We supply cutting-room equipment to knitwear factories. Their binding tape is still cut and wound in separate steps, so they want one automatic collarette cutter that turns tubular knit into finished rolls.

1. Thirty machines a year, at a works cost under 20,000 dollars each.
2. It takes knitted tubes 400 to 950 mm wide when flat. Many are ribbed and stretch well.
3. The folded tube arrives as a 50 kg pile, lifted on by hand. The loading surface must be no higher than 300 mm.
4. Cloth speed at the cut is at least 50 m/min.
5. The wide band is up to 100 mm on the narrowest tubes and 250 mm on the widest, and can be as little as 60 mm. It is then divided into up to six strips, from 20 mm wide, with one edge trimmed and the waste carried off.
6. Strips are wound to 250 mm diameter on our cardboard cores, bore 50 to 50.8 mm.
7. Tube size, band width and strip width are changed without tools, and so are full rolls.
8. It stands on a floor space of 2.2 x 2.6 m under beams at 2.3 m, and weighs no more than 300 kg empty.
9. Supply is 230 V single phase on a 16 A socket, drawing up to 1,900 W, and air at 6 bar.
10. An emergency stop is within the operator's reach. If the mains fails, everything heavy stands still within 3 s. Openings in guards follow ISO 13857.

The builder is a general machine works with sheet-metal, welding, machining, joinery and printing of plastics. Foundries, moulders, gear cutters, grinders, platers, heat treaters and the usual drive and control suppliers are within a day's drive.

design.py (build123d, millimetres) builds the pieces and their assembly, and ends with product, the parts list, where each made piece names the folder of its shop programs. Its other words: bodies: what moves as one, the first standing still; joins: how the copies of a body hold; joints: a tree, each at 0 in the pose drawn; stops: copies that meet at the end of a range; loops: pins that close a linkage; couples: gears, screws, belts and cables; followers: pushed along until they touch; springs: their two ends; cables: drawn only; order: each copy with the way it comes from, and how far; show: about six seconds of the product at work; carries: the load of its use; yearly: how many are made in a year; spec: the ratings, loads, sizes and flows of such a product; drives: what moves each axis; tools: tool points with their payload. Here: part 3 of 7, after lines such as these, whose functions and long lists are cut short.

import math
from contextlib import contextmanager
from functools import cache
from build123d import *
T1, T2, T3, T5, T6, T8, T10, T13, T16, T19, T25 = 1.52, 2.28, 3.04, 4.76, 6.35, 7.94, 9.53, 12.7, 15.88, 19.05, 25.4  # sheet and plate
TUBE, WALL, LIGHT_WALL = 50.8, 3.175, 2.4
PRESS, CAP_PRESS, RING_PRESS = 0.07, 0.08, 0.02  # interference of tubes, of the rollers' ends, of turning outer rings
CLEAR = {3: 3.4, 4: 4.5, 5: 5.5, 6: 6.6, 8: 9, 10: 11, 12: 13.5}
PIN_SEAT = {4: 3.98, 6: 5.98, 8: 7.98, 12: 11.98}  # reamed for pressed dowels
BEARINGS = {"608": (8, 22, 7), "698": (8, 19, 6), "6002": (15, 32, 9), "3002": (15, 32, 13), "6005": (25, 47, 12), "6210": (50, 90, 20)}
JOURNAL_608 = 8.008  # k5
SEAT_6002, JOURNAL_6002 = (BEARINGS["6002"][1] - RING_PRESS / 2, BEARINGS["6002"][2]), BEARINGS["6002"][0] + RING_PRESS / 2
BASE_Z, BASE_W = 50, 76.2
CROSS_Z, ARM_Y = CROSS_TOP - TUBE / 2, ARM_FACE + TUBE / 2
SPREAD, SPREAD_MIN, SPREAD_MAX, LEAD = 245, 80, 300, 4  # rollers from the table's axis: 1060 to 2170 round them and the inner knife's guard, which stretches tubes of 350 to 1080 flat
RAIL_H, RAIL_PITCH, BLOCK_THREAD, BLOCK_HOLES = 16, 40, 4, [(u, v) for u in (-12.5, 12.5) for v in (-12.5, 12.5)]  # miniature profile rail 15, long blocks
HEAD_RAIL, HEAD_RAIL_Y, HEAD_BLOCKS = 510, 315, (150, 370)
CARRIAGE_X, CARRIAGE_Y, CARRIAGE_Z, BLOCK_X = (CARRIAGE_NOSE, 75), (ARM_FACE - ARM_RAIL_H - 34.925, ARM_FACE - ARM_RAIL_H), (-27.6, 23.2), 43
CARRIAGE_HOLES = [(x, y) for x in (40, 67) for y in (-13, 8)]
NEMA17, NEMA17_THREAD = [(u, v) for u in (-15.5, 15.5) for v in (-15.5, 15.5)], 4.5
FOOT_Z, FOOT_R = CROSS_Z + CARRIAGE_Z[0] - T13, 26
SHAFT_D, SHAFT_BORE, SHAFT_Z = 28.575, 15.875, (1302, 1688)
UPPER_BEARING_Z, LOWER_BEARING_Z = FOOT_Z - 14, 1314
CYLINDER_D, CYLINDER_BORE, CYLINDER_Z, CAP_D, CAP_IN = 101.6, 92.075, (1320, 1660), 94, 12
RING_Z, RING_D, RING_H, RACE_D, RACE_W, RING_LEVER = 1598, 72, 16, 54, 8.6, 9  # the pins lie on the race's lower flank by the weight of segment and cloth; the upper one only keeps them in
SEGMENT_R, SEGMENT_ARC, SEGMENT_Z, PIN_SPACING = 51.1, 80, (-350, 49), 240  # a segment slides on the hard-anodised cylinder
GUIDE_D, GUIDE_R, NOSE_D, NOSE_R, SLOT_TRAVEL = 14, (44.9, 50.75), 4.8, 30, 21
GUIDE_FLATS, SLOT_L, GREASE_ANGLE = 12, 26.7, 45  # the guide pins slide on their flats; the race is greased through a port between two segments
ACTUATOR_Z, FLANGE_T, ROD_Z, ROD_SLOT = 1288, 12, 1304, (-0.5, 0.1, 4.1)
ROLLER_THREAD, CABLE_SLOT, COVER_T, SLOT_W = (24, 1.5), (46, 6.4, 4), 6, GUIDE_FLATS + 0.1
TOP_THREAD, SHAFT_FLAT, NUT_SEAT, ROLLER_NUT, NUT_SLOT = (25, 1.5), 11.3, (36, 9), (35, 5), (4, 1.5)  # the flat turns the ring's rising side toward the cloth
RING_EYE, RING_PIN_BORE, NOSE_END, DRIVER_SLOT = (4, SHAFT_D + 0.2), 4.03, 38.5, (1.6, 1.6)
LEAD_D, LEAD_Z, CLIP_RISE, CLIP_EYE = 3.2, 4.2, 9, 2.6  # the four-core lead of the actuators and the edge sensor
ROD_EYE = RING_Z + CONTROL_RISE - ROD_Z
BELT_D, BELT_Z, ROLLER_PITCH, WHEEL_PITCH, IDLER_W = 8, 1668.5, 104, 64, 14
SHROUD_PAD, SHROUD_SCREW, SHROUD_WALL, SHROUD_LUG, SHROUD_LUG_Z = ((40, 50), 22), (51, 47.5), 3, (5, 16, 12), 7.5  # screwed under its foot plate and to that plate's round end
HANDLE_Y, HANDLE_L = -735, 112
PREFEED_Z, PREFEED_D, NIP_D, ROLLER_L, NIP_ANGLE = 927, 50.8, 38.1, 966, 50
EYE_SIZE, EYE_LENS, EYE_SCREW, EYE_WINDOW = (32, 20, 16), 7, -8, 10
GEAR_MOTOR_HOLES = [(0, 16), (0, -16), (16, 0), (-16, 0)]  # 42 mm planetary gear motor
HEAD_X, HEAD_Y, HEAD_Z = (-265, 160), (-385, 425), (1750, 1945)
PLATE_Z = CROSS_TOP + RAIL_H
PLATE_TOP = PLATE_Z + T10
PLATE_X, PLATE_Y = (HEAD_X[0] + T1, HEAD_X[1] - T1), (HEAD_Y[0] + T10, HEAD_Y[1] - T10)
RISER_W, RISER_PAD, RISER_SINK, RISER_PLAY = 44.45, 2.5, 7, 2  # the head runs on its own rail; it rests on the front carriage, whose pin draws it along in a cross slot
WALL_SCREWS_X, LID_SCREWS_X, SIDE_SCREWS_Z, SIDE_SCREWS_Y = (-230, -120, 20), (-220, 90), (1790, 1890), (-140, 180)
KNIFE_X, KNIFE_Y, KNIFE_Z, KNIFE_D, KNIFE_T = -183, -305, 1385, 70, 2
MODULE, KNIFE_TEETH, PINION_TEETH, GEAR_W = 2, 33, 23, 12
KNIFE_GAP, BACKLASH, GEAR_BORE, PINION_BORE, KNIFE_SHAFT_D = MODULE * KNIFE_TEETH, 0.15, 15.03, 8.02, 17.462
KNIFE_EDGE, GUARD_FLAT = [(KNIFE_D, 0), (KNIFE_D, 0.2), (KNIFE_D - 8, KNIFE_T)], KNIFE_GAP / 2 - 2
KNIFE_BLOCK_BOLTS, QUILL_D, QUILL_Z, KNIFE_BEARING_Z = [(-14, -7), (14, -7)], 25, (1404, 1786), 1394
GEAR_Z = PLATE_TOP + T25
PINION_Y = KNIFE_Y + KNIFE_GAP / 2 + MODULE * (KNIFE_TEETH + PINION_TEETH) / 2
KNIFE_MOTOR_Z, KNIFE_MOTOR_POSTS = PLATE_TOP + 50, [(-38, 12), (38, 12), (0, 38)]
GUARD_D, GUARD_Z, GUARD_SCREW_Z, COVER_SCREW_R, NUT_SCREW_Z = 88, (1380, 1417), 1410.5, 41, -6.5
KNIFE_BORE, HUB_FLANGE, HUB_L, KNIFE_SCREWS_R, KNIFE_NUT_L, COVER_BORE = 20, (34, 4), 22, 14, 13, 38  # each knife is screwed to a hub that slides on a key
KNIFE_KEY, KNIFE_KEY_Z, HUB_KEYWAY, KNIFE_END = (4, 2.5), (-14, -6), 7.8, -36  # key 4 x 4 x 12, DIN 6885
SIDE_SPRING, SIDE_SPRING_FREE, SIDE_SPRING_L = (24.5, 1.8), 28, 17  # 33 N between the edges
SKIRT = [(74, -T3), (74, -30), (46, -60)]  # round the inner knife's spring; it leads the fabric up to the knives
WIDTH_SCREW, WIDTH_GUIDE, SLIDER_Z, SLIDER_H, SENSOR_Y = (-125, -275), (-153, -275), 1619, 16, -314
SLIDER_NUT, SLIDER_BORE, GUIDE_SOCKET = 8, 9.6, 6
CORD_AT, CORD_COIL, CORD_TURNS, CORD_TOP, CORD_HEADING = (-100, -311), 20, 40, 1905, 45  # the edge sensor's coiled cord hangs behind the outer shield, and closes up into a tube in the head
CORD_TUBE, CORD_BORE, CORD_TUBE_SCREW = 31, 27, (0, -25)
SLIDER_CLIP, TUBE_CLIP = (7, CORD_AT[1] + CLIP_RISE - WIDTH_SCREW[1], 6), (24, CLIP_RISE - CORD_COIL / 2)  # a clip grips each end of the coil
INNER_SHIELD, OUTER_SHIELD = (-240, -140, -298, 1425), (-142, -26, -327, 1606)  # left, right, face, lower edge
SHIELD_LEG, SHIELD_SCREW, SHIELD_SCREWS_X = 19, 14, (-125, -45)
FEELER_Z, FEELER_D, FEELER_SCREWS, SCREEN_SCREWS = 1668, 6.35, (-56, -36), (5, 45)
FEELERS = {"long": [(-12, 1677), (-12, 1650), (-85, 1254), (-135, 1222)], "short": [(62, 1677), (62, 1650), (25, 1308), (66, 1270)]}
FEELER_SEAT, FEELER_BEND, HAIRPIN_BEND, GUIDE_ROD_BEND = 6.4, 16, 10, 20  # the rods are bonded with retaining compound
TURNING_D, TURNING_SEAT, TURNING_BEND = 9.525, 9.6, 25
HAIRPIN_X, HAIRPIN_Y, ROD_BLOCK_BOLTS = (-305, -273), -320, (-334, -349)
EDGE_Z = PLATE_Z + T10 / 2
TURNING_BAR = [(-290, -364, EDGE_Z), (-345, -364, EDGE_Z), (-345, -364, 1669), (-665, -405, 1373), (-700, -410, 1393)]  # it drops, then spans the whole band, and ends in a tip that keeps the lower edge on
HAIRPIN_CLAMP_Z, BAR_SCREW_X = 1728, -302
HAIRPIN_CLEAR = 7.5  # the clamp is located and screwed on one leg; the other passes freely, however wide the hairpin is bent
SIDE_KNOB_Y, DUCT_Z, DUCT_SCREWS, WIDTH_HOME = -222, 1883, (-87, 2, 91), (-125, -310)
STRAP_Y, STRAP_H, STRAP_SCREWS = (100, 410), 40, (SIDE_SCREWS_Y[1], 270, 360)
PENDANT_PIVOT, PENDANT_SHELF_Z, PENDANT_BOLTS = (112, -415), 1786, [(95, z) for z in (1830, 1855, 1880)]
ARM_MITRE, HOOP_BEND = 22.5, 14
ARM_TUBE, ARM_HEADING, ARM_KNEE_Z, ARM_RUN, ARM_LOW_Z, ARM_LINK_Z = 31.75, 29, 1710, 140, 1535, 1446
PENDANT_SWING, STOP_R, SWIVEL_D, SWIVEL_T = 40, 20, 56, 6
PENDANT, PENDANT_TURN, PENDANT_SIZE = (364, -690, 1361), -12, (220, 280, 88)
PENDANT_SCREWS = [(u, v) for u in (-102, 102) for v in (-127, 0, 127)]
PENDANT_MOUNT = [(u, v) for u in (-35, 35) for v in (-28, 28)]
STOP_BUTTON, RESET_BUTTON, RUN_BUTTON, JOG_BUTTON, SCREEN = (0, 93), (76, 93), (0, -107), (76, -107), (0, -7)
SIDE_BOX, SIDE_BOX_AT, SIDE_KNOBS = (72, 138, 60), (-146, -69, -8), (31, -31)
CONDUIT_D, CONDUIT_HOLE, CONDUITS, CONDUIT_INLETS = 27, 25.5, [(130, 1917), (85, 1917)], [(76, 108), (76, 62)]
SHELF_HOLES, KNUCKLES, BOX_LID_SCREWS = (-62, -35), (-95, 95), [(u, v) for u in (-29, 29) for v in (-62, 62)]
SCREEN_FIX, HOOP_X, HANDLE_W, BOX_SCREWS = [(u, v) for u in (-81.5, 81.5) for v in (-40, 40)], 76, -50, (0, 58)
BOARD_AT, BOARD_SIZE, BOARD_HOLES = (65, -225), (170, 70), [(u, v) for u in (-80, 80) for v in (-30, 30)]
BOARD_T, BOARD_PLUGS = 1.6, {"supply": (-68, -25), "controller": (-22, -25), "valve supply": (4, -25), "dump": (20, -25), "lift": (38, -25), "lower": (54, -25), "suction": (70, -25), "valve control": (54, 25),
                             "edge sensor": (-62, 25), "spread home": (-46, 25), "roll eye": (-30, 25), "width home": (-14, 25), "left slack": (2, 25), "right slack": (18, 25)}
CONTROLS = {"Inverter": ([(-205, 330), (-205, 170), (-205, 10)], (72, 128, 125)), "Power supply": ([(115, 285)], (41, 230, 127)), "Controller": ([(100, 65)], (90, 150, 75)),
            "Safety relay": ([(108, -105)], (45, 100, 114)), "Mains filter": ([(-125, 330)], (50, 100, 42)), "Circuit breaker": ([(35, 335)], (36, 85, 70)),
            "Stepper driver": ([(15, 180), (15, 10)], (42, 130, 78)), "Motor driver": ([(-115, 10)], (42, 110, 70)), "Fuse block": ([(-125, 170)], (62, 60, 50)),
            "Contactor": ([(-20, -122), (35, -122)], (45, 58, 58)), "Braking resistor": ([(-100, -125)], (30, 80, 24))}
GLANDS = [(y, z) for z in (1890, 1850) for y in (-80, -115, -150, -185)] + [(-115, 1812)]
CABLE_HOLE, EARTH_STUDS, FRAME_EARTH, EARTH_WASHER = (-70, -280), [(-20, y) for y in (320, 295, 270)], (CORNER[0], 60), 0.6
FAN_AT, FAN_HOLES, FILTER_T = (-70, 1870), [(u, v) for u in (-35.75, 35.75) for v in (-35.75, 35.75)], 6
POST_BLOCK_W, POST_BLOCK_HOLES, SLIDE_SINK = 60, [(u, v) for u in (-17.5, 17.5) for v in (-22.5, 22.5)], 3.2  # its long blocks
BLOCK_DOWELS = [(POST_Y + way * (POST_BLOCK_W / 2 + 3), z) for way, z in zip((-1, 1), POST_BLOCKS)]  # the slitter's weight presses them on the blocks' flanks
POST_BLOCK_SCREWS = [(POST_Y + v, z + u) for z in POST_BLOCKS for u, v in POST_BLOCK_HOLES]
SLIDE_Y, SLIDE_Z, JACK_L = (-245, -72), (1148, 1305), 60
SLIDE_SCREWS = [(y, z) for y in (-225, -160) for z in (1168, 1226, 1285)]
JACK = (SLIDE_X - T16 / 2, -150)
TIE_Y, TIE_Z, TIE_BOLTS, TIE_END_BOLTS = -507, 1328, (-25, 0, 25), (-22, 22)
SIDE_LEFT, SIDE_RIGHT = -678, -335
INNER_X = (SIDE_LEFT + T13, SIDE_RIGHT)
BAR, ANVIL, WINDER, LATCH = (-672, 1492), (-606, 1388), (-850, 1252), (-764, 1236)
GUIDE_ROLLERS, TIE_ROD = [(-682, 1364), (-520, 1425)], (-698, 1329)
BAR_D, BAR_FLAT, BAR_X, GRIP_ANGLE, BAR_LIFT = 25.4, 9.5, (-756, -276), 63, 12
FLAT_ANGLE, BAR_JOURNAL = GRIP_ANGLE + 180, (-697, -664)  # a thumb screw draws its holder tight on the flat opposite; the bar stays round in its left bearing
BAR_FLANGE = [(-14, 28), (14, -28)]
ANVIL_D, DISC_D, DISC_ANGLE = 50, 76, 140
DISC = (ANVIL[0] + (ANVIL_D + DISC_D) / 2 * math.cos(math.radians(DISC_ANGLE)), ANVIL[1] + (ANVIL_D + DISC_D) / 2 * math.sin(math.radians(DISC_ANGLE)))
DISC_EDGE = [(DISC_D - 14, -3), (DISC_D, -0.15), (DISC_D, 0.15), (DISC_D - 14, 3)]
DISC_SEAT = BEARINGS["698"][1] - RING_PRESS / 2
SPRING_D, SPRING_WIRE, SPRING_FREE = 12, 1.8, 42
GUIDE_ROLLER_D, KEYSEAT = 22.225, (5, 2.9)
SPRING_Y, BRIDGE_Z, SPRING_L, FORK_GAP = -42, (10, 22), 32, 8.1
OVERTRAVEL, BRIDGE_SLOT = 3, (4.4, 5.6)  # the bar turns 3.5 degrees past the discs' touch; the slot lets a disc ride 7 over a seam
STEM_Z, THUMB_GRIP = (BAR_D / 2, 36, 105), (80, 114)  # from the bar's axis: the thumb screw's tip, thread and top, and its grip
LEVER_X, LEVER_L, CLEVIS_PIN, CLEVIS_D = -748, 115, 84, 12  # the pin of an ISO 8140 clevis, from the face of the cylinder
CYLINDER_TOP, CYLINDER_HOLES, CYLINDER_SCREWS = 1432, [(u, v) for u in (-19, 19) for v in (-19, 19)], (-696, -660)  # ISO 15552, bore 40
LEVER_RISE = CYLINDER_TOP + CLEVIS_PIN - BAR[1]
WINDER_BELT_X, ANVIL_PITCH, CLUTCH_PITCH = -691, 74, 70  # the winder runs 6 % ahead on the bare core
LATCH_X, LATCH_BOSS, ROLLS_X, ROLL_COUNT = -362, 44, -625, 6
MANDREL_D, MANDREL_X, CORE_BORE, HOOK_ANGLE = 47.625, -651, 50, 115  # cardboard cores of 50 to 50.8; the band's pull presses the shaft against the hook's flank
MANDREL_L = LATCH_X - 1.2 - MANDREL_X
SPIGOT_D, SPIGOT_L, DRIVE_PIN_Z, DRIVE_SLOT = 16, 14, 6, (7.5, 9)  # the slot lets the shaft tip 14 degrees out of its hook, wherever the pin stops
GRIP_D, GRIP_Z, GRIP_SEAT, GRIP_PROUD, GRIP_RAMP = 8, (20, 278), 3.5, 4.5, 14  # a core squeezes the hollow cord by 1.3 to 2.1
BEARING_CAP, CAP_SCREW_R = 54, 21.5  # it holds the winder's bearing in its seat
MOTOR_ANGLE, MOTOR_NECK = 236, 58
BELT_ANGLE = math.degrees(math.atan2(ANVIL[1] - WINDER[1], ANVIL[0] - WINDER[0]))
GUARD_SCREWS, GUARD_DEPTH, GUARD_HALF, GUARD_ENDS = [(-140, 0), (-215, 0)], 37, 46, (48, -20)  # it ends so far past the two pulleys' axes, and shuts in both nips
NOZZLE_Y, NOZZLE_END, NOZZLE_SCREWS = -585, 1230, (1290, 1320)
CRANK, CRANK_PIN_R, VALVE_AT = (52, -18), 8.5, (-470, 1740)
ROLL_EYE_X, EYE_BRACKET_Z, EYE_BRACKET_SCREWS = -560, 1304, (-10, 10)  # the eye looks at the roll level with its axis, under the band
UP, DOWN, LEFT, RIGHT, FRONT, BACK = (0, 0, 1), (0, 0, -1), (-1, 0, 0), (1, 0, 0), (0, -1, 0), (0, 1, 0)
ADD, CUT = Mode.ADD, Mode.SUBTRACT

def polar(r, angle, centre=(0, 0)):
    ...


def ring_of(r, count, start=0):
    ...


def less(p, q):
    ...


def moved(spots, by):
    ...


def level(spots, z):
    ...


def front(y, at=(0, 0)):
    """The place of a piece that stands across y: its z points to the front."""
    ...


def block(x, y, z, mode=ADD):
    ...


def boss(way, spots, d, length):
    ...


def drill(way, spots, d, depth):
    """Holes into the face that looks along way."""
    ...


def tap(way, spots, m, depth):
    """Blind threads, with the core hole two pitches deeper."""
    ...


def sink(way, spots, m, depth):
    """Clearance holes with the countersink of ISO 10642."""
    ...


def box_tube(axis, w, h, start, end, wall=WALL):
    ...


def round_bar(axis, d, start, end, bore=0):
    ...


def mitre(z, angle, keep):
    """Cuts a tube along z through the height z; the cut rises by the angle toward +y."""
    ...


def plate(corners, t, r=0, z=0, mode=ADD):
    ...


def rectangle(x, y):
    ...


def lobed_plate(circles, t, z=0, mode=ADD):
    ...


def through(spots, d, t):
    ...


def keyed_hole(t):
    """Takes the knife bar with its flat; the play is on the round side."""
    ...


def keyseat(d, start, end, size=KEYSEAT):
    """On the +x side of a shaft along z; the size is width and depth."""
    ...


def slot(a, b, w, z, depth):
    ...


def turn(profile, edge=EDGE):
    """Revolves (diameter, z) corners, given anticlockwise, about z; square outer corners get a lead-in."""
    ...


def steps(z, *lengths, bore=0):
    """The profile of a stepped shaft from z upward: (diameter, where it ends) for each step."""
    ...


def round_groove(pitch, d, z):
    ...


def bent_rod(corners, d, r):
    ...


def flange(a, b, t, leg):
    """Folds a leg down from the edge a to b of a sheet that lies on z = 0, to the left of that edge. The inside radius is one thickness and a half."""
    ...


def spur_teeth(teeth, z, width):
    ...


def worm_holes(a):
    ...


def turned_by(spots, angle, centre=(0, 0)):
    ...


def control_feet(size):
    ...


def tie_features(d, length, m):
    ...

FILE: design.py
# ================================================================ feed roller
def make_roller_shaft():
    low, high = LOWER_BEARING_Z - RING_Z, UPPER_BEARING_Z - RING_Z
    with BuildPart() as shaft:
        turn(steps(SHAFT_Z[0] - RING_Z, (24, low - 1.5), (22, low + 1), (25, low + 12), (SHAFT_D, high), (25, SHAFT_Z[1] - RING_Z), bore=SHAFT_BORE), 0.4)  # M24 x 1.5, two 6005, M25 x 1.5
        block((SHAFT_FLAT, SHAFT_D), (-SHAFT_D, SHAFT_D), (FOOT_Z - 1 - RING_Z, SHAFT_Z[1] - RING_Z), CUT)
        drill(FRONT, [(-RING_LEVER, -15, 0)], RING_PIN_BORE, 30)
        drill(FRONT, [(0, -15, 1.25)], 7.5, 30)
    return shaft.part


def make_roller_nut():
    d, high = ROLLER_NUT
    with BuildPart() as nut:
        turn(steps(0, (d, high), bore=TOP_THREAD[0]), 0.4)
        slot((-d / 2, 0), (d / 2, 0), NUT_SLOT[0], high, NUT_SLOT[1])  # for a pegged socket
    return nut.part


def make_tilting_ring():
    with BuildPart() as ring:
        turn([(0, -RING_H / 2), (RING_D, -RING_H / 2), (RING_D, -RACE_W / 2), (RACE_D, -RACE_W / 2), (RACE_D, RACE_W / 2), (RING_D, RACE_W / 2), (RING_D, RING_H / 2), (0, RING_H / 2)], 0.3)
        slot((-RING_EYE[0], 0), (RING_EYE[0], 0), RING_EYE[1], RING_H / 2, RING_H)
        drill(FRONT, [(-RING_LEVER, -RING_D / 2, 0), (0, -RING_D / 2, 0)], PIN_SEAT[4], RING_D)
    return ring.part


def make_control_rod():
    with BuildPart() as rod:
        round_bar("Z", T8, 0, ROD_EYE + 7)
        tap(DOWN, [(0, 0, 0)], 4, 10)
        with BuildSketch(Plane.XZ):
            SlotCenterPoint((sum(ROD_SLOT[:2]) / 2, ROD_EYE), (ROD_SLOT[1], ROD_EYE), ROD_SLOT[2])
        extrude(amount=T8, both=True, mode=CUT)
    return rod.part


SLOT_Z = (RING_Z + 2, RING_Z + 2 - PIN_SPACING)


def make_slotted_cylinder():
    length = CYLINDER_Z[1] - CYLINDER_Z[0]
    with BuildPart() as cylinder:
        turn([(CAP_D, 0), (CYLINDER_D, 0), (CYLINDER_D, length), (CAP_D, length), (CAP_D, length - CAP_IN - 1), (CYLINDER_BORE, length - CAP_IN - 1), (CYLINDER_BORE, CAP_IN + 1), (CAP_D, CAP_IN + 1)])
        for plane in (Plane.XZ, Plane.YZ):
            with BuildSketch(plane):
                with Locations(*[(0, z - CYLINDER_Z[0]) for z in SLOT_Z]):
                    SlotCenterToCenter(SLOT_L, SLOT_W, rotation=90)
            extrude(amount=CYLINDER_D, both=True, mode=CUT)
        drill((*polar(1, GREASE_ANGLE), 0), [(*polar(CYLINDER_D / 2, GREASE_ANGLE), RING_Z - CYLINDER_Z[0])], 6, 8)
    return cylinder.part


ROLLER_SEAT = BEARINGS["6005"][1] - RING_PRESS


def make_roller_pulley():
    top = FOOT_Z - 2 - CYLINDER_Z[1]
    with BuildPart() as pulley:
        turn([(41, -CAP_IN), (CAP_D + CAP_PRESS, -CAP_IN), (CAP_D + CAP_PRESS, 0), (ROLLER_PITCH + 6, 0), (ROLLER_PITCH + 6, top), (ROLLER_SEAT, top), (ROLLER_SEAT, top - 12), (41, top - 12)])
        round_groove(ROLLER_PITCH, BELT_D, BELT_Z - CYLINDER_Z[1])
    return pulley.part


def make_roller_cap():
    with BuildPart() as cap:
        turn([(ROLLER_SEAT, -6), (CYLINDER_D - 1.6, -6), (CYLINDER_D - 1.6, 0), (CAP_D + CAP_PRESS, 0), (CAP_D + CAP_PRESS, CAP_IN), (41, CAP_IN), (41, 6), (ROLLER_SEAT, 6)])
    return cap.part


def make_actuator_flange():
    top = LOWER_BEARING_Z - ACTUATOR_Z
    with BuildPart() as mount:
        turn([(26, 0), (56, 0), (56, FLANGE_T), (36, FLANGE_T), (36, top - 2), (31, top - 2), (31, top), (24, top), (24, top - 12.5), (26, top - 12.5)])  # M24 x 1.5
        through(NEMA17, CLEAR[3], FLANGE_T)
        drill(RIGHT, [(28, 0, LEAD_Z)], 4.6, 20)
    return mount.part


def shell_features(r, t, hole):
    with BuildSketch(Plane.XY.offset(SEGMENT_Z[0])) as section:
        Circle(r + t)
        Circle(r, mode=CUT)
        Polygon((0, 0), polar(2 * r, -SEGMENT_ARC / 2), polar(2 * r, SEGMENT_ARC / 2), align=None, mode=Mode.INTERSECT)
    extrude(section.sketch, SEGMENT_Z[1] - SEGMENT_Z[0])
    drill(RIGHT, [(r + t, 0, z) for z in (0, -PIN_SPACING)], hole, 2 * t)


def make_segment():
    with BuildPart() as segment:
        shell_features(SEGMENT_R, T3, 6.2)
    return segment.part


def make_segment_cover():
    with BuildPart() as cover:
        shell_features(SEGMENT_R + T3, COVER_T, 12.5)
    return cover.part


def make_guide_pin():
    with BuildPart() as pin:
        turn(steps(GUIDE_R[0] - 3, (18, GUIDE_R[0]), (GUIDE_D, GUIDE_R[1]), bore=6), 0.3)
        for way in (-1, 1):
            block((-GUIDE_D, GUIDE_D), (way * GUIDE_FLATS / 2, way * GUIDE_D), GUIDE_R, CUT)
    return pin.part


def make_follower_pin():
    seat = SEGMENT_R + T3
    with BuildPart() as pin:
        turn(steps(NOSE_R, (NOSE_D, NOSE_END), (6, seat), (10, seat + 4)), 0.3)
        block((-5, 5), (-DRIVER_SLOT[0] / 2, DRIVER_SLOT[0] / 2), (seat + 4 - DRIVER_SLOT[1], seat + 4), CUT)
    return pin.part


# ================================================================ head
KNIVES = [(KNIFE_X, KNIFE_Y + KNIFE_GAP / 2), (KNIFE_X, KNIFE_Y - KNIFE_GAP / 2)]  # inside the fabric tube, and outside it
RISER_BOLTS = [(y, -SPREAD - x) for x, y in CARRIAGE_HOLES]
RISER_AT = tuple(sum(v) / len(v) for v in zip(*RISER_BOLTS))
RISER_H = PLATE_Z - RISER_PAD - CROSS_Z - CARRIAGE_Z[1]
HEAD_BLOCK_SCREWS = [p for y in HEAD_BLOCKS for p in moved(BLOCK_HOLES, (-ARM_Y, y))]
CONTROL_SCREWS = [p for places, size in CONTROLS.values() for at in places for p in moved(control_feet(size), at)]
SHIELD_SCREWS = [(x, OUTER_SHIELD[2] - SHIELD_SCREW) for x in SHIELD_SCREWS_X]
COVER_SCREWS = ring_of(COVER_SCREW_R, 4)[1:]
WALL_H = HEAD_Z[1] - T1 - HEAD_Z[0]
WALLS_Y = (HEAD_Y[0] + T10 / 2, HEAD_Y[1] - T10 / 2)


def make_riser():
    bolts = [less(p, RISER_AT) for p in RISER_BOLTS]
    with BuildPart() as riser:
        block((-RISER_W / 2, RISER_W / 2), (-RISER_W / 2, RISER_W / 2), (0, RISER_H))
        through(bolts, CLEAR[5], RISER_H)
        drill(UP, level(bolts, RISER_H), 9.5, RISER_SINK)
        through([(0, 0)], PIN_SEAT[12], RISER_H)
    return riser.part


def make_head_plate():
    with BuildPart() as deck:
        plate(rectangle(PLATE_X, PLATE_Y), T10)
        slot(less(RISER_AT, (RISER_PLAY, 0)), less(RISER_AT, (-RISER_PLAY, 0)), 12.2, T10, T10)
        through(HEAD_BLOCK_SCREWS, CLEAR[3], T10)
        through(KNIVES, 26, T10)
        through([WIDTH_SCREW], 22.4, T10)
        through([CABLE_HOLE], 20, T10)
        through([CORD_AT], CORD_TUBE + 0.4, T10)
        through(turned_by([CORD_TUBE_SCREW], CORD_HEADING, CORD_AT), 4, T10)
        through(moved(KNIFE_BLOCK_BOLTS, (KNIFE_X, KNIFE_Y)), CLEAR[6], T10)
        through([WIDTH_GUIDE, WIDTH_HOME], 8, T10)  # M8 x 1
        through(moved(KNIFE_MOTOR_POSTS, (KNIFE_X, PINION_Y)) + SHIELD_SCREWS + EARTH_STUDS, 5, T10)
        through(CONTROL_SCREWS, 4, T10)
        through(moved(BOARD_HOLES, BOARD_AT), 3, T10)
        through(moved(NEMA17, WIDTH_SCREW), CLEAR[3], T10)
        for way, y in ((FRONT, PLATE_Y[0]), (BACK, PLATE_Y[1])):
            tap(way, [(x, y, T10 / 2) for x in WALL_SCREWS_X], 5, 12)
        for way, x in ((LEFT, PLATE_X[0]), (RIGHT, PLATE_X[1])):
            tap(way, [(x, y, T10 / 2) for y in SIDE_SCREWS_Y], 4, 10)
        tap(LEFT, [(PLATE_X[0], y, T10 / 2) for y in ROD_BLOCK_BOLTS], 5, 10)
        tap(RIGHT, [(PLATE_X[1], y, T10 / 2) for y in STRAP_SCREWS[1:]], 4, 10)
        tap(RIGHT, [(PLATE_X[1], SIDE_KNOB_Y, T10 / 2)], 6, 12)
    return deck.part


def wall_features():
    plate(rectangle(PLATE_X, (0, WALL_H)), T10)
    tap(BACK, [(x, WALL_H, T10 / 2) for x in LID_SCREWS_X], 4, 10)
    for way, x in ((LEFT, PLATE_X[0]), (RIGHT, PLATE_X[1])):
        tap(way, [(x, z - HEAD_Z[0], T10 / 2) for z in SIDE_SCREWS_Z], 4, 10)


def on_wall(spots):
    return moved(spots, (0, -HEAD_Z[0]))


def make_front_wall():
    with BuildPart() as wall:
        wall_features()
        sink(UP, level(on_wall([(x, EDGE_Z) for x in WALL_SCREWS_X]), T10), 5, T10)
        through(on_wall(PENDANT_BOLTS), 6, T10)
        through(on_wall(CONDUITS), CONDUIT_HOLE, T10)
    return wall.part


def make_rear_wall():
    with BuildPart() as wall:
        wall_features()
        sink(DOWN, level(on_wall([(x, EDGE_Z) for x in WALL_SCREWS_X]), 0), 5, T10)
        plate(rectangle((-ARM_Y - 12, 12 - ARM_Y), (-5, 7)), T10, mode=CUT)  # over the rail
        through(on_wall(moved(FAN_HOLES, FAN_AT)), 4, T10)
        through(on_wall(moved(ring_of(21, 12) + ring_of(32, 18), FAN_AT)), 7.8, T10)  # air inlet, too narrow for a finger
    return wall.part


SIDE_SCREWS = [(y, z) for y in WALLS_Y for z in SIDE_SCREWS_Z] + [(y, EDGE_Z) for y in SIDE_SCREWS_Y]


def make_left_panel():
    with BuildPart() as panel:
        plate(rectangle(HEAD_Y, (0, WALL_H)), T1, 1)
        through(on_wall(SIDE_SCREWS), CLEAR[4], T1)
        through(on_wall([(y, EDGE_Z) for y in ROD_BLOCK_BOLTS]), CLEAR[5], T1)
        through(on_wall(GLANDS), 20.4, T1)
        for k in range(8):
            slot((60 + 14 * k, 70), (60 + 14 * k, 150), 5, T1, T1)  # air outlet
    return panel.part


def make_right_panel():
    with BuildPart() as panel:
        plate(rectangle(HEAD_Y, (0, WALL_H)), T1, 1)
        through(on_wall(SIDE_SCREWS), CLEAR[4], T1)
        through(on_wall([(y, DUCT_Z) for y in DUCT_SCREWS]), 3.9, T1)
        through(on_wall([(SIDE_KNOB_Y, EDGE_Z)]), CLEAR[6], T1)
        through(on_wall([(y, EDGE_Z) for y in STRAP_SCREWS[1:]]), CLEAR[4], T1)
    return panel.part


def make_panel_strap():
    with BuildPart() as strap:
        plate(rectangle(STRAP_Y, (0, STRAP_H)), T3, 4)
        through(on_wall([(y, EDGE_Z) for y in STRAP_SCREWS]), CLEAR[4], T3)
    return strap.part


def make_lid():
    with BuildPart() as lid:
        plate(rectangle(HEAD_X, HEAD_Y), T1, 2)
        through([(x, y) for x in LID_SCREWS_X for y in WALLS_Y], CLEAR[4], T1)
    return lid.part


def make_interface_board():
    with BuildPart() as board:
        plate(rectangle(*[(-v / 2, v / 2) for v in BOARD_SIZE]), BOARD_T)
        through(BOARD_HOLES, 3.2, BOARD_T)
    return board.part


def make_knife_block():
    axes = [(0, KNIFE_GAP / 2), (0, -KNIFE_GAP / 2)]
    with BuildPart() as housing:
        plate(rectangle((-22.225, 22.225), (-56, 56)), T25)
        through(axes, QUILL_D, T25)
        drill(UP, level(axes, T25), *SEAT_6002)
        tap(DOWN, level(KNIFE_BLOCK_BOLTS, 0), 6, 16)
    return housing.part


def make_knife_tube():
    with BuildPart() as quill:
        turn(steps(QUILL_Z[0] - KNIFE_Z, (QUILL_D + PRESS, GUARD_Z[1] - KNIFE_Z), (T25, PLATE_TOP - KNIFE_Z), (QUILL_D + PRESS, QUILL_Z[1] - KNIFE_Z), bore=T19))
    return quill.part


def make_knife_shaft():
    top = GEAR_Z + 24 - KNIFE_Z
    with BuildPart() as shaft:
        turn(steps(KNIFE_END, (12, -22.6), (9.8, -19.5), (11.96, KNIFE_T), (JOURNAL_6002, KNIFE_BEARING_Z + 9 - KNIFE_Z), (KNIFE_SHAFT_D, GEAR_Z - 9 - KNIFE_Z), (JOURNAL_6002, top)), 0.4)
        block((6.5, 8), (-8, 8), (top - 11, top), CUT)
        keyseat(12, *KNIFE_KEY_Z, KNIFE_KEY)
    return shaft.part


def make_knife_guard():
    low, high, seat = GUARD_Z[0] - KNIFE_Z, GUARD_Z[1] - KNIFE_Z, KNIFE_BEARING_Z - KNIFE_Z
    bore = BEARINGS["6002"][1] - 4 * RING_PRESS
    with BuildPart() as guard:
        turn([(KNIFE_D + 6, low), (GUARD_D, low), (GUARD_D, high), (QUILL_D, high), (QUILL_D, seat + 9), (bore, seat + 9), (bore, seat), (KNIFE_D + 6, seat)], 0.8)
        block((GUARD_FLAT, GUARD_D), (-GUARD_D, GUARD_D), (low, high), CUT)  # the fabric passes here
        drill(LEFT, [(-GUARD_D / 2, 0, GUARD_SCREW_Z - KNIFE_Z)], 5, GUARD_D / 2)
        drill(UP, level(turned_by([less(WIDTH_GUIDE, KNIVES[0])], 90), high), SLIDER_BORE, GUIDE_SOCKET + 4)  # holds the width guide's end
        tap(DOWN, level(COVER_SCREWS, low), 3, 10)
    return guard.part


def make_knife_cover():
    with BuildPart() as cover:
        round_bar("Z", GUARD_D, 0, T3, COVER_BORE)
        block((GUARD_FLAT, GUARD_D), (-GUARD_D, GUARD_D), (0, T3), CUT)
        through(COVER_SCREWS, CLEAR[3], T3)
    return cover.part


def make_knife_skirt():
    low = SKIRT[-1][1]
    with BuildPart() as skirt:
        turn([(COVER_BORE, low), *SKIRT[::-1], (GUARD_D, -T3), (GUARD_D, 0), (COVER_BORE, 0)])
        block((GUARD_FLAT, GUARD_D), (-GUARD_D, GUARD_D), (low, 0), CUT)
        drill(UP, level(COVER_SCREWS, 0), CLEAR[3], T3)
    return skirt.part


KNIFE_SCREWS = ring_of(KNIFE_SCREWS_R, 3, 60)


def make_main_knife():
    with BuildPart() as knife:
        turn([(KNIFE_BORE, 0), *KNIFE_EDGE, (KNIFE_BORE, KNIFE_T)], 0)
        through(KNIFE_SCREWS, CLEAR[3], KNIFE_T)
    return knife.part


def make_knife_hub():
    d, t = HUB_FLANGE
    with BuildPart() as hub:
        turn(steps(-HUB_L, (KNIFE_BORE, -KNIFE_T - t), (d, -KNIFE_T), (KNIFE_BORE - 0.02, 0), bore=12), 0.3)
        block((0, HUB_KEYWAY), (-KNIFE_KEY[0] / 2, KNIFE_KEY[0] / 2), (-HUB_L, 0), CUT)
        drill(UP, level(KNIFE_SCREWS, -KNIFE_T), 3, t)
    return hub.part

def make_side_spring():
    d, wire = SIDE_SPRING
    with BuildPart() as spring:
        round_bar("Z", d, 0, SIDE_SPRING_L, d - 2 * wire)
    return spring.part


def make_knife_nut():
    with BuildPart() as nut:
        turn(steps(-KNIFE_NUT_L, (25, 0), bore=12))
        drill(FRONT, [(0, -12.5, NUT_SCREW_Z)], 4.2, 4)  # for a hook spanner
        drill(BACK, [(0, 12.5, NUT_SCREW_Z)], 5, 12.5)
    return nut.part


def make_knife_gear():
    with BuildPart() as gear:
        turn(steps(0, (20, 2), (30, 24)))
        spur_teeth(KNIFE_TEETH, 2, GEAR_W)
        through([(0, 0)], GEAR_BORE, 24)
        drill(RIGHT, [(15, 0, 19)], 5, 15)
    return gear.part


def make_knife_pinion():
    with BuildPart() as pinion:
        turn(steps(2, (23, 22)))
        spur_teeth(PINION_TEETH, 2, GEAR_W)
        through([(0, 0)], PINION_BORE, 22)
        drill(RIGHT, [(11.5, 0, 18)], 4, 11.5)
    return pinion.part


def make_knife_motor_plate():
    with BuildPart() as mount:
        lobed_plate([((0, 0), 27), (KNIFE_MOTOR_POSTS[1], 8), (KNIFE_MOTOR_POSTS[2], 8), (KNIFE_MOTOR_POSTS[0], 8)], T3)
        through([(0, 0)], 25.2, T3)
        through(turned_by(GEAR_MOTOR_HOLES, 90), CLEAR[4], T3)
        through(KNIFE_MOTOR_POSTS, CLEAR[5], T3)
    return mount.part


def make_width_guide():
    with BuildPart() as guide:
        turn(steps(GUARD_Z[1] - GUIDE_SOCKET - PLATE_Z, (T10, 0), (6.5, 1.8), (8, 9)), 0.4)  # M8 x 1
    return guide.part


def make_width_slider():
    guide, sensor = less(WIDTH_GUIDE, WIDTH_SCREW), (0, SENSOR_Y - WIDTH_SCREW[1])
    with BuildPart() as slider:
        plate([(-7, sensor[1] - 6), (7, sensor[1] - 6), (7, -16), (11, -10), (11, 13), (guide[0] - 10, 13), (guide[0] - 10, -13), (-7, -13)], SLIDER_H, 3.5)
        through([(0, 0)], 10.3, SLIDER_H)
        through([guide], SLIDER_BORE, SLIDER_H)
        through([(0, -SLIDER_NUT), (0, SLIDER_NUT)], 3, SLIDER_H)
        through([sensor], CLEAR[4], SLIDER_H)
        drill(RIGHT, [SLIDER_CLIP], 5, 2 * SLIDER_CLIP[0])
    return slider.part


CORD_TUBE_H = CORD_TOP - CLIP_EYE - PLATE_TOP


def make_cord_tube():
    with BuildPart() as tube:
        round_bar("Z", CORD_TUBE, -T10, CORD_TUBE_H)
        plate(rectangle((-8, 8), (CORD_TUBE_SCREW[1] - 7, 0)), SHROUD_WALL, 3)
        plate(rectangle((0, TUBE_CLIP[0] + 7), (-13, 7)), 14, 3, z=CORD_TUBE_H - 14)
        drill(UP, [(0, 0, CORD_TUBE_H)], CORD_BORE, CORD_TUBE_H + T10)
        chamfer(tube.edges().group_by(Axis.Z)[0].sort_by(SortBy.RADIUS)[0], 1)  # leads the turns in
        through([CORD_TUBE_SCREW], CLEAR[4], SHROUD_WALL)
        boss(UP, [(*TUBE_CLIP, CORD_TUBE_H)], 5, 0.7)  # centres the clip
        through([TUBE_CLIP], 2.8, CORD_TUBE_H + 1)
    return tube.part


def shield_features(shield, screws_x, m):
    left, right, _, low = shield
    plate(rectangle((-right, -left), (low - PLATE_Z, -2.5 * T2)), T2)
    flange((-left, -2.5 * T2), (-right, -2.5 * T2), T2, SHIELD_LEG)
    drill(BACK, [(-x, 0, -SHIELD_SCREW) for x in screws_x], CLEAR[m], T2)


def make_inner_shield():
    with BuildPart() as shield:
        shield_features(INNER_SHIELD, [KNIFE_X + u for u, _ in KNIFE_BLOCK_BOLTS], 6)
    return shield.part


def make_outer_shield():
    with BuildPart() as shield:
        shield_features(OUTER_SHIELD, SHIELD_SCREWS_X, 5)
        through([(-x, FEELER_Z - PLATE_Z) for x in FEELER_SCREWS], CLEAR[5], T2)
    return shield.part


def make_feeler_bar():
    with BuildPart() as bar:
        block((-66, 75), (-T13 / 2, T13 / 2), (-T19 / 2, T19 / 2))
        drill(UP, [(path[0][0], 0, T19 / 2) for path in FEELERS.values()], FEELER_SEAT, T19)
        drill(FRONT, [(x, -T13 / 2, 0) for x in FEELER_SCREWS + SCREEN_SCREWS], 5, T13)
    return bar.part


def feeler_path(kind):
    return [(x, 0, z - FEELER_Z) for x, z in FEELERS[kind]]


def make_long_feeler():
    with BuildPart() as rod:
        bent_rod(feeler_path("long"), FEELER_D, FEELER_BEND)
    return rod.part


def make_short_feeler():
    with BuildPart() as rod:
        bent_rod(feeler_path("short"), FEELER_D, FEELER_BEND)
    return rod.part


def make_clear_screen():
    with BuildPart() as screen:
        plate(rectangle((-125, 130), (1200 - FEELER_Z, 9)), T3, 14)
        through([(x, 0) for x in SCREEN_SCREWS], CLEAR[5], T3)
    return screen.part


def make_rod_block():
    with BuildPart() as clamp:
        block((-TUBE, 0), (-376, -310), (-T19 / 2, T19 / 2))
        drill(UP, [(x - HEAD_X[0], HAIRPIN_Y, T19 / 2) for x in HAIRPIN_X], FEELER_SEAT, T19)
        drill(LEFT, [(-TUBE, TURNING_BAR[0][1], 0)], TURNING_SEAT, TUBE)
        drill(LEFT, [(-TUBE, y, 0) for y in ROD_BLOCK_BOLTS], CLEAR[5], TUBE)
        drill(UP, [(BAR_SCREW_X - HEAD_X[0], TURNING_BAR[0][1], T19 / 2)], 6, T19 / 2)
    return clamp.part


def make_hairpin_clamp():
    with BuildPart() as clamp:
        block((HAIRPIN_X[0] - 12, HAIRPIN_X[1] + 7), (-T13 / 2, T13 / 2), (-T19 / 2, T19 / 2))
        drill(UP, [(HAIRPIN_X[0], 0, T19 / 2)], FEELER_SEAT, T19)
        drill(UP, [(HAIRPIN_X[1], 0, T19 / 2)], HAIRPIN_CLEAR, T19)
        drill(LEFT, [(HAIRPIN_X[0] - 12, 0, 0)], 5, 12)
    return clamp.part


BAND_GUIDE = [(0, 0, 9), (0, 0, -400), (HAIRPIN_X[1] - HAIRPIN_X[0], 0, -400), (HAIRPIN_X[1] - HAIRPIN_X[0], 0, 9)]
TURNING_PATH = [tuple(Vector(p) - Vector(TURNING_BAR[0])) for p in TURNING_BAR]


def make_band_guide():
    with BuildPart() as rod:
        bent_rod(BAND_GUIDE, FEELER_D, HAIRPIN_BEND)
    return rod.part


def make_turning_bar():
    with BuildPart() as rod:
        bent_rod(TURNING_PATH, TURNING_D, TURNING_BEND)
    return rod.part


# ================================================================ pendant
PANEL = Pos(PENDANT) * Rot(0, 0, PENDANT_TURN) * front(0)
ELBOW = polar(ARM_RUN, ARM_HEADING, PENDANT_PIVOT)
MOUNT = PANEL * Pos(0, ARM_LINK_Z - PENDANT[2], -PENDANT_SIZE[2] - T6)
LINK = Plane((*ELBOW, ARM_LINK_Z), x_dir=UP, z_dir=MOUNT.position - Vector(*ELBOW, ARM_LINK_Z))
LINK_L = (MOUNT.position - LINK.origin).length
LINK_MITRE = -math.degrees(math.asin(Plane(PANEL).z_dir.dot(LINK.y_dir)))
ARM_TOP, ARM_SLOPE_L = PENDANT_SHELF_Z - T2 - SWIVEL_T, ARM_RUN * math.sqrt(2)
SLOPE = Pos(*PENDANT_PIVOT, ARM_KNEE_Z) * Rot(0, 0, ARM_HEADING - 90) * Rot(-135, 0, 0)
HOOP = [(-HOOP_X, 0, 0), (-HOOP_X, 22, 0), (0, 54, 0), (HOOP_X, 22, 0), (HOOP_X, 0, 0)]


def make_pendant_back_plate():
    with BuildPart() as back:
        plate(rectangle((-28, 28), (0, 112)), T8, 2)
        through([(0, z - PENDANT_SHELF_Z) for _, z in PENDANT_BOLTS], CLEAR[6], T8)
    return back.part


def make_pendant_shelf():
    with BuildPart() as shelf:
        plate(rectangle((-70, 36), (-32, HEAD_Y[0] - T8 - PENDANT_PIVOT[1])), T8, 3)
        through([(0, 0)], 12.3, T8)
        with BuildSketch():
            SlotArc(CenterArc((0, 0), STOP_R, 270 - PENDANT_SWING, PENDANT_SWING, mode=Mode.PRIVATE), 8.2)
        extrude(amount=T8, mode=CUT)
        tap(FRONT, [(x, -32, T8 / 2) for x in SHELF_HOLES], 4, 10)
    return shelf.part


def make_pendant_pivot():
    with BuildPart() as pivot:
        turn(steps(0, (SWIVEL_D, SWIVEL_T), (12, 36)))
        through([polar(STOP_R, 270)], PIN_SEAT[8], SWIVEL_T)
    return pivot.part


def make_friction_disc():
    with BuildPart() as disc:
        round_bar("Z", SWIVEL_D, 0, T2, 12.4)
        through([polar(STOP_R, 270)], 8.4, T2)
    return disc.part


def make_upper_arm_tube():
    with BuildPart() as tube:
        box_tube("Z", ARM_TUBE, ARM_TUBE, -10, ARM_TOP - ARM_KNEE_Z)
        mitre(0, ARM_MITRE, Keep.TOP)
    return tube.part


def make_sloping_arm_tube():
    with BuildPart() as tube:
        box_tube("Z", ARM_TUBE, ARM_TUBE, -10, ARM_SLOPE_L + 10)
        mitre(0, -ARM_MITRE, Keep.TOP)
        mitre(ARM_SLOPE_L, -ARM_MITRE, Keep.BOTTOM)
    return tube.part


def make_lower_arm_tube():
    with BuildPart() as tube:
        box_tube("Z", ARM_TUBE, ARM_TUBE, ARM_LOW_Z - ARM_KNEE_Z + ARM_RUN, 10)
        mitre(0, ARM_MITRE, Keep.BOTTOM)
    return tube.part


def make_arm_neck():
    with BuildPart() as neck:
        round_bar("Z", T25, ARM_TUBE / 2, ARM_LOW_Z + 20 - ARM_LINK_Z, T19)
    return neck.part


def make_pendant_link():
    with BuildPart() as link:
        box_tube("Z", ARM_TUBE, ARM_TUBE, -20, LINK_L + 30)
        mitre(LINK_L, LINK_MITRE, Keep.BOTTOM)
    return link.part


def make_pendant_mount():
    with BuildPart() as mount:
        plate(rectangle((-45, 45), (-38, 38)), T6, 5)
        through(PENDANT_MOUNT, 5, T6)
    return mount.part


def pendant_outline(inset):
    w, h, c = PENDANT_SIZE[0] / 2 - inset, PENDANT_SIZE[1] / 2 - inset, 7
    return [(w, c - h), (w, h - c), (w - c, h), (c - w, h), (-w, h - c), (-w, c - h), (c - w, -h), (w - c, -h)]


def make_pendant_case():
    w, h, deep = PENDANT_SIZE
    with BuildPart() as case:
        plate(pendant_outline(0), deep - T3, z=-deep)
        plate(pendant_outline(4), deep, z=4 - deep, mode=CUT)
        boss(UP, level(PENDANT_SCREWS, -deep), 12, deep - T3)
        boss(BACK, [(-w / 2, v - 15, -5.5) for v in KNUCKLES], 4.6, 30)  # the knuckles of the face's hinge
        drill(UP, level(PENDANT_SCREWS, -T3), 2.8, 14)
        drill(DOWN, level(moved(PENDANT_MOUNT, (0, ARM_LINK_Z - PENDANT[2])), -deep), CLEAR[5], 4)
        drill(DOWN, level(CONDUIT_INLETS, -deep), CONDUIT_HOLE, 4)
        drill(FRONT, [(u, -h / 2, HANDLE_W) for u in (-HANDLE_L / 2, HANDLE_L / 2)], CLEAR[6], 4)
        drill(BACK, [(u, h / 2, -20) for u in (-HOOP_X, HOOP_X)], CLEAR[5], 4)
        drill(LEFT, [(-w / 2, SIDE_BOX_AT[1] + v, -38) for v in BOX_SCREWS], 3.9, 4)
        drill(LEFT, [(-w / 2, SIDE_BOX_AT[1], -52)], 12, 4)
    return case.part


def make_pendant_face():
    with BuildPart() as face:
        plate(pendant_outline(0), T3)
        through(PENDANT_SCREWS, 3.9, T3)
        through([STOP_BUTTON, RESET_BUTTON, RUN_BUTTON, JOG_BUTTON], 22.5, T3)
        plate(moved(rectangle((-78, 78), (-58.5, 58.5)), SCREEN), T3, mode=CUT)
        through(moved(SCREEN_FIX, SCREEN), CLEAR[3], T3)
    return face.part


def knob_box_outline(t, z):
    w, h, _ = SIDE_BOX
    with BuildSketch(Plane.XY.offset(z)) as outline:
        Rectangle(w, h)
        fillet(outline.vertices().group_by(Axis.X)[0], 5)
    extrude(outline.sketch, t)


def make_knob_box():
    w, h, deep = SIDE_BOX
    with BuildPart() as box:
        knob_box_outline(deep - T3, -deep)
        block((3 - w / 2, w / 2), (3 - h / 2, h / 2 - 3), (3 - deep, 0), CUT)
        for v in BOX_SCREWS:
            block((3 - w / 2, w / 2), (v - 8, v + 8), (-35, -25))
        boss(UP, level(BOX_LID_SCREWS, -20), 10, 20 - T3)
        drill(UP, level(BOX_LID_SCREWS, -T3), 2.8, 14)
        drill(RIGHT, [(w / 2, v, -30) for v in BOX_SCREWS], 2.8, 14)
    return box.part


def make_knob_box_lid():
    with BuildPart() as lid:
        knob_box_outline(T3, 0)
        through([(0, v) for v in SIDE_KNOBS], 22.5, T3)
        through(BOX_LID_SCREWS, 3.9, T3)
    return lid.part


def make_pendant_hoop():
    with BuildPart() as hoop:
        bent_rod(HOOP, T8, HOOP_BEND)
        drill(FRONT, [HOOP[0], HOOP[-1]], 5, 9)
    return hoop.part


# ================================================================ slitter and winder
def on_side(spots):
    return [less(p, ANVIL) for p in spots]


def make_slide_plate():
    with BuildPart() as slide:
        plate(rectangle(SLIDE_Y, (0, SLIDE_Z[1] - SLIDE_Z[0])), T10, 4)
        through(moved(SLIDE_SCREWS, (0, -SLIDE_Z[0])), CLEAR[8], T10)
        through(moved(POST_BLOCK_SCREWS, (0, -SLIDE_Z[0])), CLEAR[4], T10)
        drill(DOWN, level(moved(POST_BLOCK_SCREWS, (0, -SLIDE_Z[0])), 0), 8.5, SLIDE_SINK)
        through(moved(BLOCK_DOWELS, (0, -SLIDE_Z[0])), PIN_SEAT[6], T10)
    return slide.part


def make_slitter_beam():
    nose, tail = TIE_Y + T25 / 2, JACK[1] + 12
    with BuildPart() as beam:
        plate(moved([(-440, SLIDE_Z[0]), (tail, SLIDE_Z[0]), (tail, SLIDE_Z[1]), (-390, SLIDE_Z[1]), (-455, TIE_Z + 38), (nose, TIE_Z + 38), (nose, TIE_Z - 40)], (0, -SLIDE_Z[0])), T16, 3)
        through(moved(SLIDE_SCREWS, (0, -SLIDE_Z[0])), 8, T16)
        tap(LEFT, [(nose, TIE_Z + z - SLIDE_Z[0], T16 / 2) for z in TIE_BOLTS], 8, 22)
    return beam.part


def make_tie_bar():
    with BuildPart() as tie:
        block(INNER_X, (-T25 / 2, T25 / 2), (-BASE_W / 2, BASE_W / 2))
        drill(FRONT, [(JACK[0], -T25 / 2, z) for z in TIE_BOLTS], CLEAR[8], T25)
        drill(FRONT, [(ROLL_EYE_X + u, -T25 / 2, EYE_BRACKET_Z - TIE_Z) for u in EYE_BRACKET_SCREWS], CLEAR[4], T25)
        for way, x in ((LEFT, INNER_X[0]), (RIGHT, INNER_X[1])):
            tap(way, [(x, 0, z) for z in TIE_END_BOLTS], 8, 20)
    return tie.part


def side_plate_features(nose, r, seats, inner, z):
    lobed_plate([(less(p, ANVIL), radius) for p, radius in ((nose, r), ((TIE_Y, TIE_Z - 38), 18), ((-518, 1430), 26), (BAR, 48), ((-755, 1405), -45))], T13)
    through(on_side(seats), 26, T13)
    drill(inner, level(on_side(seats), z), *SEAT_6002)
    through(on_side([BAR]), 27, T13)
    through(on_side(moved(BAR_FLANGE, BAR)), 6, T13)
    through(on_side(GUIDE_ROLLERS), 12, T13)
    through(on_side([TIE_ROD]), CLEAR[5], T13)
    through(on_side([(TIE_Y, TIE_Z + v) for v in TIE_END_BOLTS]), CLEAR[8], T13)


def make_left_side_plate():
    with BuildPart() as cheek:
        side_plate_features(WINDER, 38, [ANVIL, WINDER], UP, T13)
        through(on_side([(y, CYLINDER_TOP + T13 / 2) for y in CYLINDER_SCREWS]), CLEAR[6], T13)
        through(on_side([(NOZZLE_Y, z) for z in NOZZLE_SCREWS]), CLEAR[3], T13)
        through(turned_by(GUARD_SCREWS, BELT_ANGLE), 5, T13)
        through(on_side(moved(CAP_SCREWS, WINDER)), 4, T13)
    return cheek.part


def make_right_side_plate():
    with BuildPart() as cheek:
        side_plate_features(LATCH, 36, [ANVIL], DOWN, 0)
        through(on_side([LATCH]), CLEAR[8], T13)
        through(turned_by(worm_holes(30), MOTOR_ANGLE), 6, T13)
    return cheek.part


def make_tie_rod():
    with BuildPart() as rod:
        tie_features(T10, INNER_X[1] - INNER_X[0], 5)
    return rod.part


def make_latch_boss():
    with BuildPart() as disc:
        round_bar("Z", LATCH_BOSS, 0, T6, CLEAR[8])
    return disc.part


def make_guide_roller():
    half = (INNER_X[1] - INNER_X[0]) / 2
    with BuildPart() as roller:
        turn(steps(-half - 11, (9.96, 1.2 - half), (GUIDE_ROLLER_D, half - 1.2), (9.96, half + 11)))
    return roller.part


ANVIL_X = (WINDER_BELT_X - 20, SIDE_RIGHT + T13 + MOTOR_NECK + 45)


def make_anvil_roller():
    left, right = INNER_X[0] - SIDE_LEFT, INNER_X[1] - SIDE_LEFT
    start, end = (x - SIDE_LEFT for x in ANVIL_X)
    with BuildPart() as anvil:
        turn(steps(start, (13.98, left - 11), (JOURNAL_6002, left), (20, left + 3), (ANVIL_D, right - 3), (20, right), (JOURNAL_6002, right + 11), (13.98, right + T13 + MOTOR_NECK - 2), (14.03, end)))
        block((6, 8), (-8, 8), (start, start + 12), CUT)
        keyseat(14, end - 32, end)
    return anvil.part


def make_anvil_pulley():
    with BuildPart() as pulley:
        turn(steps(-20, (32, -8), (ANVIL_PITCH + 5, 8), bore=14))
        round_groove(ANVIL_PITCH, BELT_D, 0)
        drill(RIGHT, [(16, 0, -14)], 6, 16)
    return pulley.part


def make_winder_spindle():
    """Its tapered nose lets the winder shaft tip as it is lifted out of its hook."""
    start, shoulder = WINDER_BELT_X - 51 - MANDREL_X, INNER_X[0] + 4 - MANDREL_X
    with BuildPart() as spindle:
        turn([*steps(start, (14, shoulder - 15), (JOURNAL_6002, shoulder), (20, -3), (SPIGOT_D - 0.1, 2))[:-1], (10.5, SPIGOT_L - 0.2), (0, SPIGOT_L - 0.2)])
        keyseat(14, start, start + 47)
        drill(RIGHT, [(SPIGOT_D / 2, 0, DRIVE_PIN_Z)], PIN_SEAT[4], SPIGOT_D)
    return spindle.part


def make_winder_shaft():
    with BuildPart() as shaft:
        turn([(SPIGOT_D, 0), *steps(0, (MANDREL_D, MANDREL_L), (12, MANDREL_L + 4), (JOURNAL_608, MANDREL_L + 11.5))[1:], (0, SPIGOT_L), (SPIGOT_D, SPIGOT_L)])
        with BuildSketch(Plane.XZ) as fork:
            SlotCenterPoint((0, 0), (0, DRIVE_SLOT[1]), DRIVE_SLOT[0])
        extrude(fork.sketch, MANDREL_D, both=True, mode=CUT)
        with BuildSketch(Plane((MANDREL_D / 2, 0, 0), x_dir=UP, z_dir=RIGHT)) as groove:
            SlotCenterPoint((sum(GRIP_Z) / 2, 0), (GRIP_Z[1], 0), GRIP_D)
        extrude(groove.sketch, -GRIP_SEAT, mode=CUT)  # a rubber cord in it grips the cores
    return shaft.part


def make_winder_arm():
    elbow, nose, ear, horn = (less(p, BAR) for p in ((-714, 1424), WINDER, LATCH, (-752, 1528)))
    with BuildPart() as arm:
        for a, b in ((((0, 0), 25), (elbow, 13)), ((elbow, 13), (polar(14, HOOK_ANGLE - 110, nose), 13)), ((nose, 22), (ear, 11)), (((0, 0), 20), (horn, 7)),
                     ((polar(16, HOOK_ANGLE + 90, nose), 6), (polar(48, HOOK_ANGLE + 30, nose), 5))):
            lobed_plate([a, b], T13)
        through([(0, 0)], BAR_D + 0.4, T13)
        slot(nose, polar(40, HOOK_ANGLE, nose), BEARINGS["608"][1] + 0.1, T13, T13)
        through([ear], 8, T13)
    return arm.part


def make_belt_guard():
    clutch, r = -math.dist(ANVIL, WINDER), 1.5 * T1
    nose, tail, half, leg = clutch + GUARD_ENDS[1], GUARD_ENDS[0] - r, GUARD_HALF - r, GUARD_DEPTH - 1 - r
    with BuildPart() as guard:
        plate(rectangle((nose, tail), (-half, half)), T1)
        flange((tail - 1, half), (nose, half), T1, leg)
        flange((nose, -half), (tail - 1, -half), T1, leg)
        flange((tail, 1 - half), (tail, half - 1), T1, leg)
        slot((nose, 0), (clutch, 0), 52, T1, T1)  # the clutch is set from outside
        through(GUARD_SCREWS, CLEAR[5], T1)
    return guard.part


CAP_SCREWS = ring_of(CAP_SCREW_R, 3, BELT_ANGLE)


def make_bearing_cap():
    seat, proud = BEARINGS["3002"][1] + 0.1, BEARINGS["3002"][2] - SEAT_6002[1]
    with BuildPart() as cap:
        turn([(seat, 0), (BEARING_CAP, 0), (BEARING_CAP, T6), (26, T6), (26, proud), (seat, proud)])
        sink(UP, level(CAP_SCREWS, T6), 4, T6)
    return cap.part


def make_eye_bracket():
    with BuildPart() as bracket:
        plate(rectangle((-20, 20), (-14, EYE_BRACKET_Z - WINDER[1] + 12)), T5, 4)
        through([(u, EYE_BRACKET_Z - WINDER[1]) for u in EYE_BRACKET_SCREWS], 4, T5)
        through([(EYE_SCREW, 0)], CLEAR[4], T5)
    return bracket.part


def make_nozzle():
    with BuildPart() as nozzle:
        round_bar("Z", NIP_D, NOZZLE_END - NOZZLE_SCREWS[0], 55, NIP_D - 2 * WALL)
        drill(LEFT, [(-NIP_D / 2, 0, z - NOZZLE_SCREWS[0]) for z in NOZZLE_SCREWS], 3, 5)
    return nozzle.part


def make_knife_bar():
    with BuildPart() as bar:
        round_bar("X", BAR_D, *BAR_X)
        for ends in zip(BAR_X, BAR_JOURNAL):
            block(ends, (-BAR_D, BAR_D), (BAR_FLAT, BAR_D), CUT)
        tap(RIGHT, [(BAR_X[1], 0, 0)], 8, 16)
        drill(RIGHT, [(BAR_X[1], 0, -CRANK_PIN_R)], 4.1, 12)
    return bar.part


def make_bar_lever():
    eye = (-LEVER_L - 8.2, LEVER_RISE)
    with BuildPart() as lever:
        lobed_plate([((0, 0), 25), (eye, 17), ((-90, LEVER_RISE - 57), -40)], T10)
        keyed_hole(T10)
        slot(eye, (0.5 - LEVER_L, LEVER_RISE), CLEVIS_D + 0.2, T10, T10)
        drill(polar(1, GRIP_ANGLE) + (0,), [(*polar(25, GRIP_ANGLE), T10 / 2)], 6, 14)
    return lever.part


def make_bar_crank():
    with BuildPart() as crank:
        lobed_plate([((0, 0), 14), (CRANK, 8)], T6)
        through([(0, 0)], 8.4, T6)
        through([polar(-CRANK_PIN_R, FLAT_ANGLE)], PIN_SEAT[4], T6)
        through([CRANK], 5, T6)
    return crank.part


def make_cylinder_bracket():
    x, y = LEVER_X - SIDE_LEFT, BAR[0] - LEVER_L
    with BuildPart() as bracket:
        plate([(0, CYLINDER_SCREWS[0] - 12), (0, CYLINDER_SCREWS[1] + 12), (-30, CYLINDER_SCREWS[1] + 12), (x - 28, y + 30), (x - 28, y - 28), (x + 28, y - 28), (x + 28, y + 40)], T13, 3)
        through([(x, y)], 35.4, T13)
        through(moved(CYLINDER_HOLES, (x, y)), CLEAR[6], T13)
        tap(RIGHT, [(0, at, T13 / 2) for at in CYLINDER_SCREWS], 6, 14)
    return bracket.part


def make_holder():
    top = BRIDGE_Z[0] - OVERTRAVEL
    with BuildPart() as holder:
        lobed_plate([((0, 0), 20), (polar(24, GRIP_ANGLE), 9)], T8)
        plate(rectangle((SPRING_Y - 7, -10), (-7, top)), T8, 2)
        keyed_hole(T8)
        drill(polar(1, GRIP_ANGLE) + (0,), [(*polar(33, GRIP_ANGLE), T8 / 2)], 5, 24)
        drill(BACK, [(SPRING_Y, top, T8 / 2)], 5, top + 7)
    return holder.part


def make_thumb_screw():
    tip, thread, top = STEM_Z
    with BuildPart() as screw:
        turn(steps(tip, (5, thread), (T6, top)), 0.4)  # M5
    return screw.part


DISC_AT = less(DISC, BAR)


def fork_cheek_features():
    lobed_plate([(DISC_AT, 20), ((0, 0), BRIDGE_Z[1]), ((SPRING_Y - 8, BRIDGE_Z[1] - 6), 6)], T3)
    through([(0, 0)], BAR_D + 0.3, T3)

def make_fork_cheek():
    with BuildPart() as cheek:
        fork_cheek_features()
        sink(UP, [(*DISC_AT, T3)], 4, T3)
    return cheek.part


def make_tapped_fork_cheek():
    with BuildPart() as cheek:
        fork_cheek_features()
        through([DISC_AT], 4, T3)
    return cheek.part


def make_disc_bush():
    """Two of them hold the disc's bearing in the middle of the fork."""
    with BuildPart() as bush:
        turn(steps(-2.9, (7.98, 0), (11, (FORK_GAP - BEARINGS["698"][2]) / 2), bore=4.1), 0)
    return bush.part


def make_fork_bridge():
    high, (length, width) = BRIDGE_Z[1] - BRIDGE_Z[0], BRIDGE_SLOT
    with BuildPart() as bridge:
        block((-T19 / 2, T19 / 2), (0, high), (0, T8))
        with BuildSketch(Plane.XZ):
            with Locations((0, T8 / 2)):
                SlotCenterToCenter(length, width)
        extrude(amount=-high, mode=CUT)
    return bridge.part


def make_crush_disc():
    with BuildPart() as disc:
        turn([(DISC_SEAT, -3), *DISC_EDGE, (DISC_SEAT, 3)], 0)
    return disc.part


def make_knife_spring():
    with BuildPart() as spring:
        round_bar("Z", SPRING_D, 0, SPRING_L, SPRING_D - 2 * SPRING_WIRE)
    return spring.part


def make_spring_cap():
    with BuildPart() as cap:
        turn(steps(-4, (8, 0), (14, 14), bore=5.2), 0.4)
    return cap.part


# ================================================================ the pieces
PIECES = {}
STEEL, ALUMINIUM, STAINLESS, TURNING_STEEL, ACETAL = "mild steel S235", "aluminium 6061-T6", "stainless steel 304", "free-cutting steel 11SMnPb30", "acetal (POM)"
FRAME_BLACK, YELLOW, LIGHT_GREY, CLOTH = "#14161c paint", "#dcd61e paint", "#d9dad6", "#f0780f"


def made(material, finish, names):
    for name in names.split(", "):
        PIECES[name] = {"folder": name.lower().replace(" ", "_"), "material": material, "finish": finish}


def bought(name, what, material, finish, grams, threads=None, **words):
    PIECES[name] = {"bought": what, "material": material, "finish": finish, "grams": grams, **({"threads": threads} if threads else {}), **words}
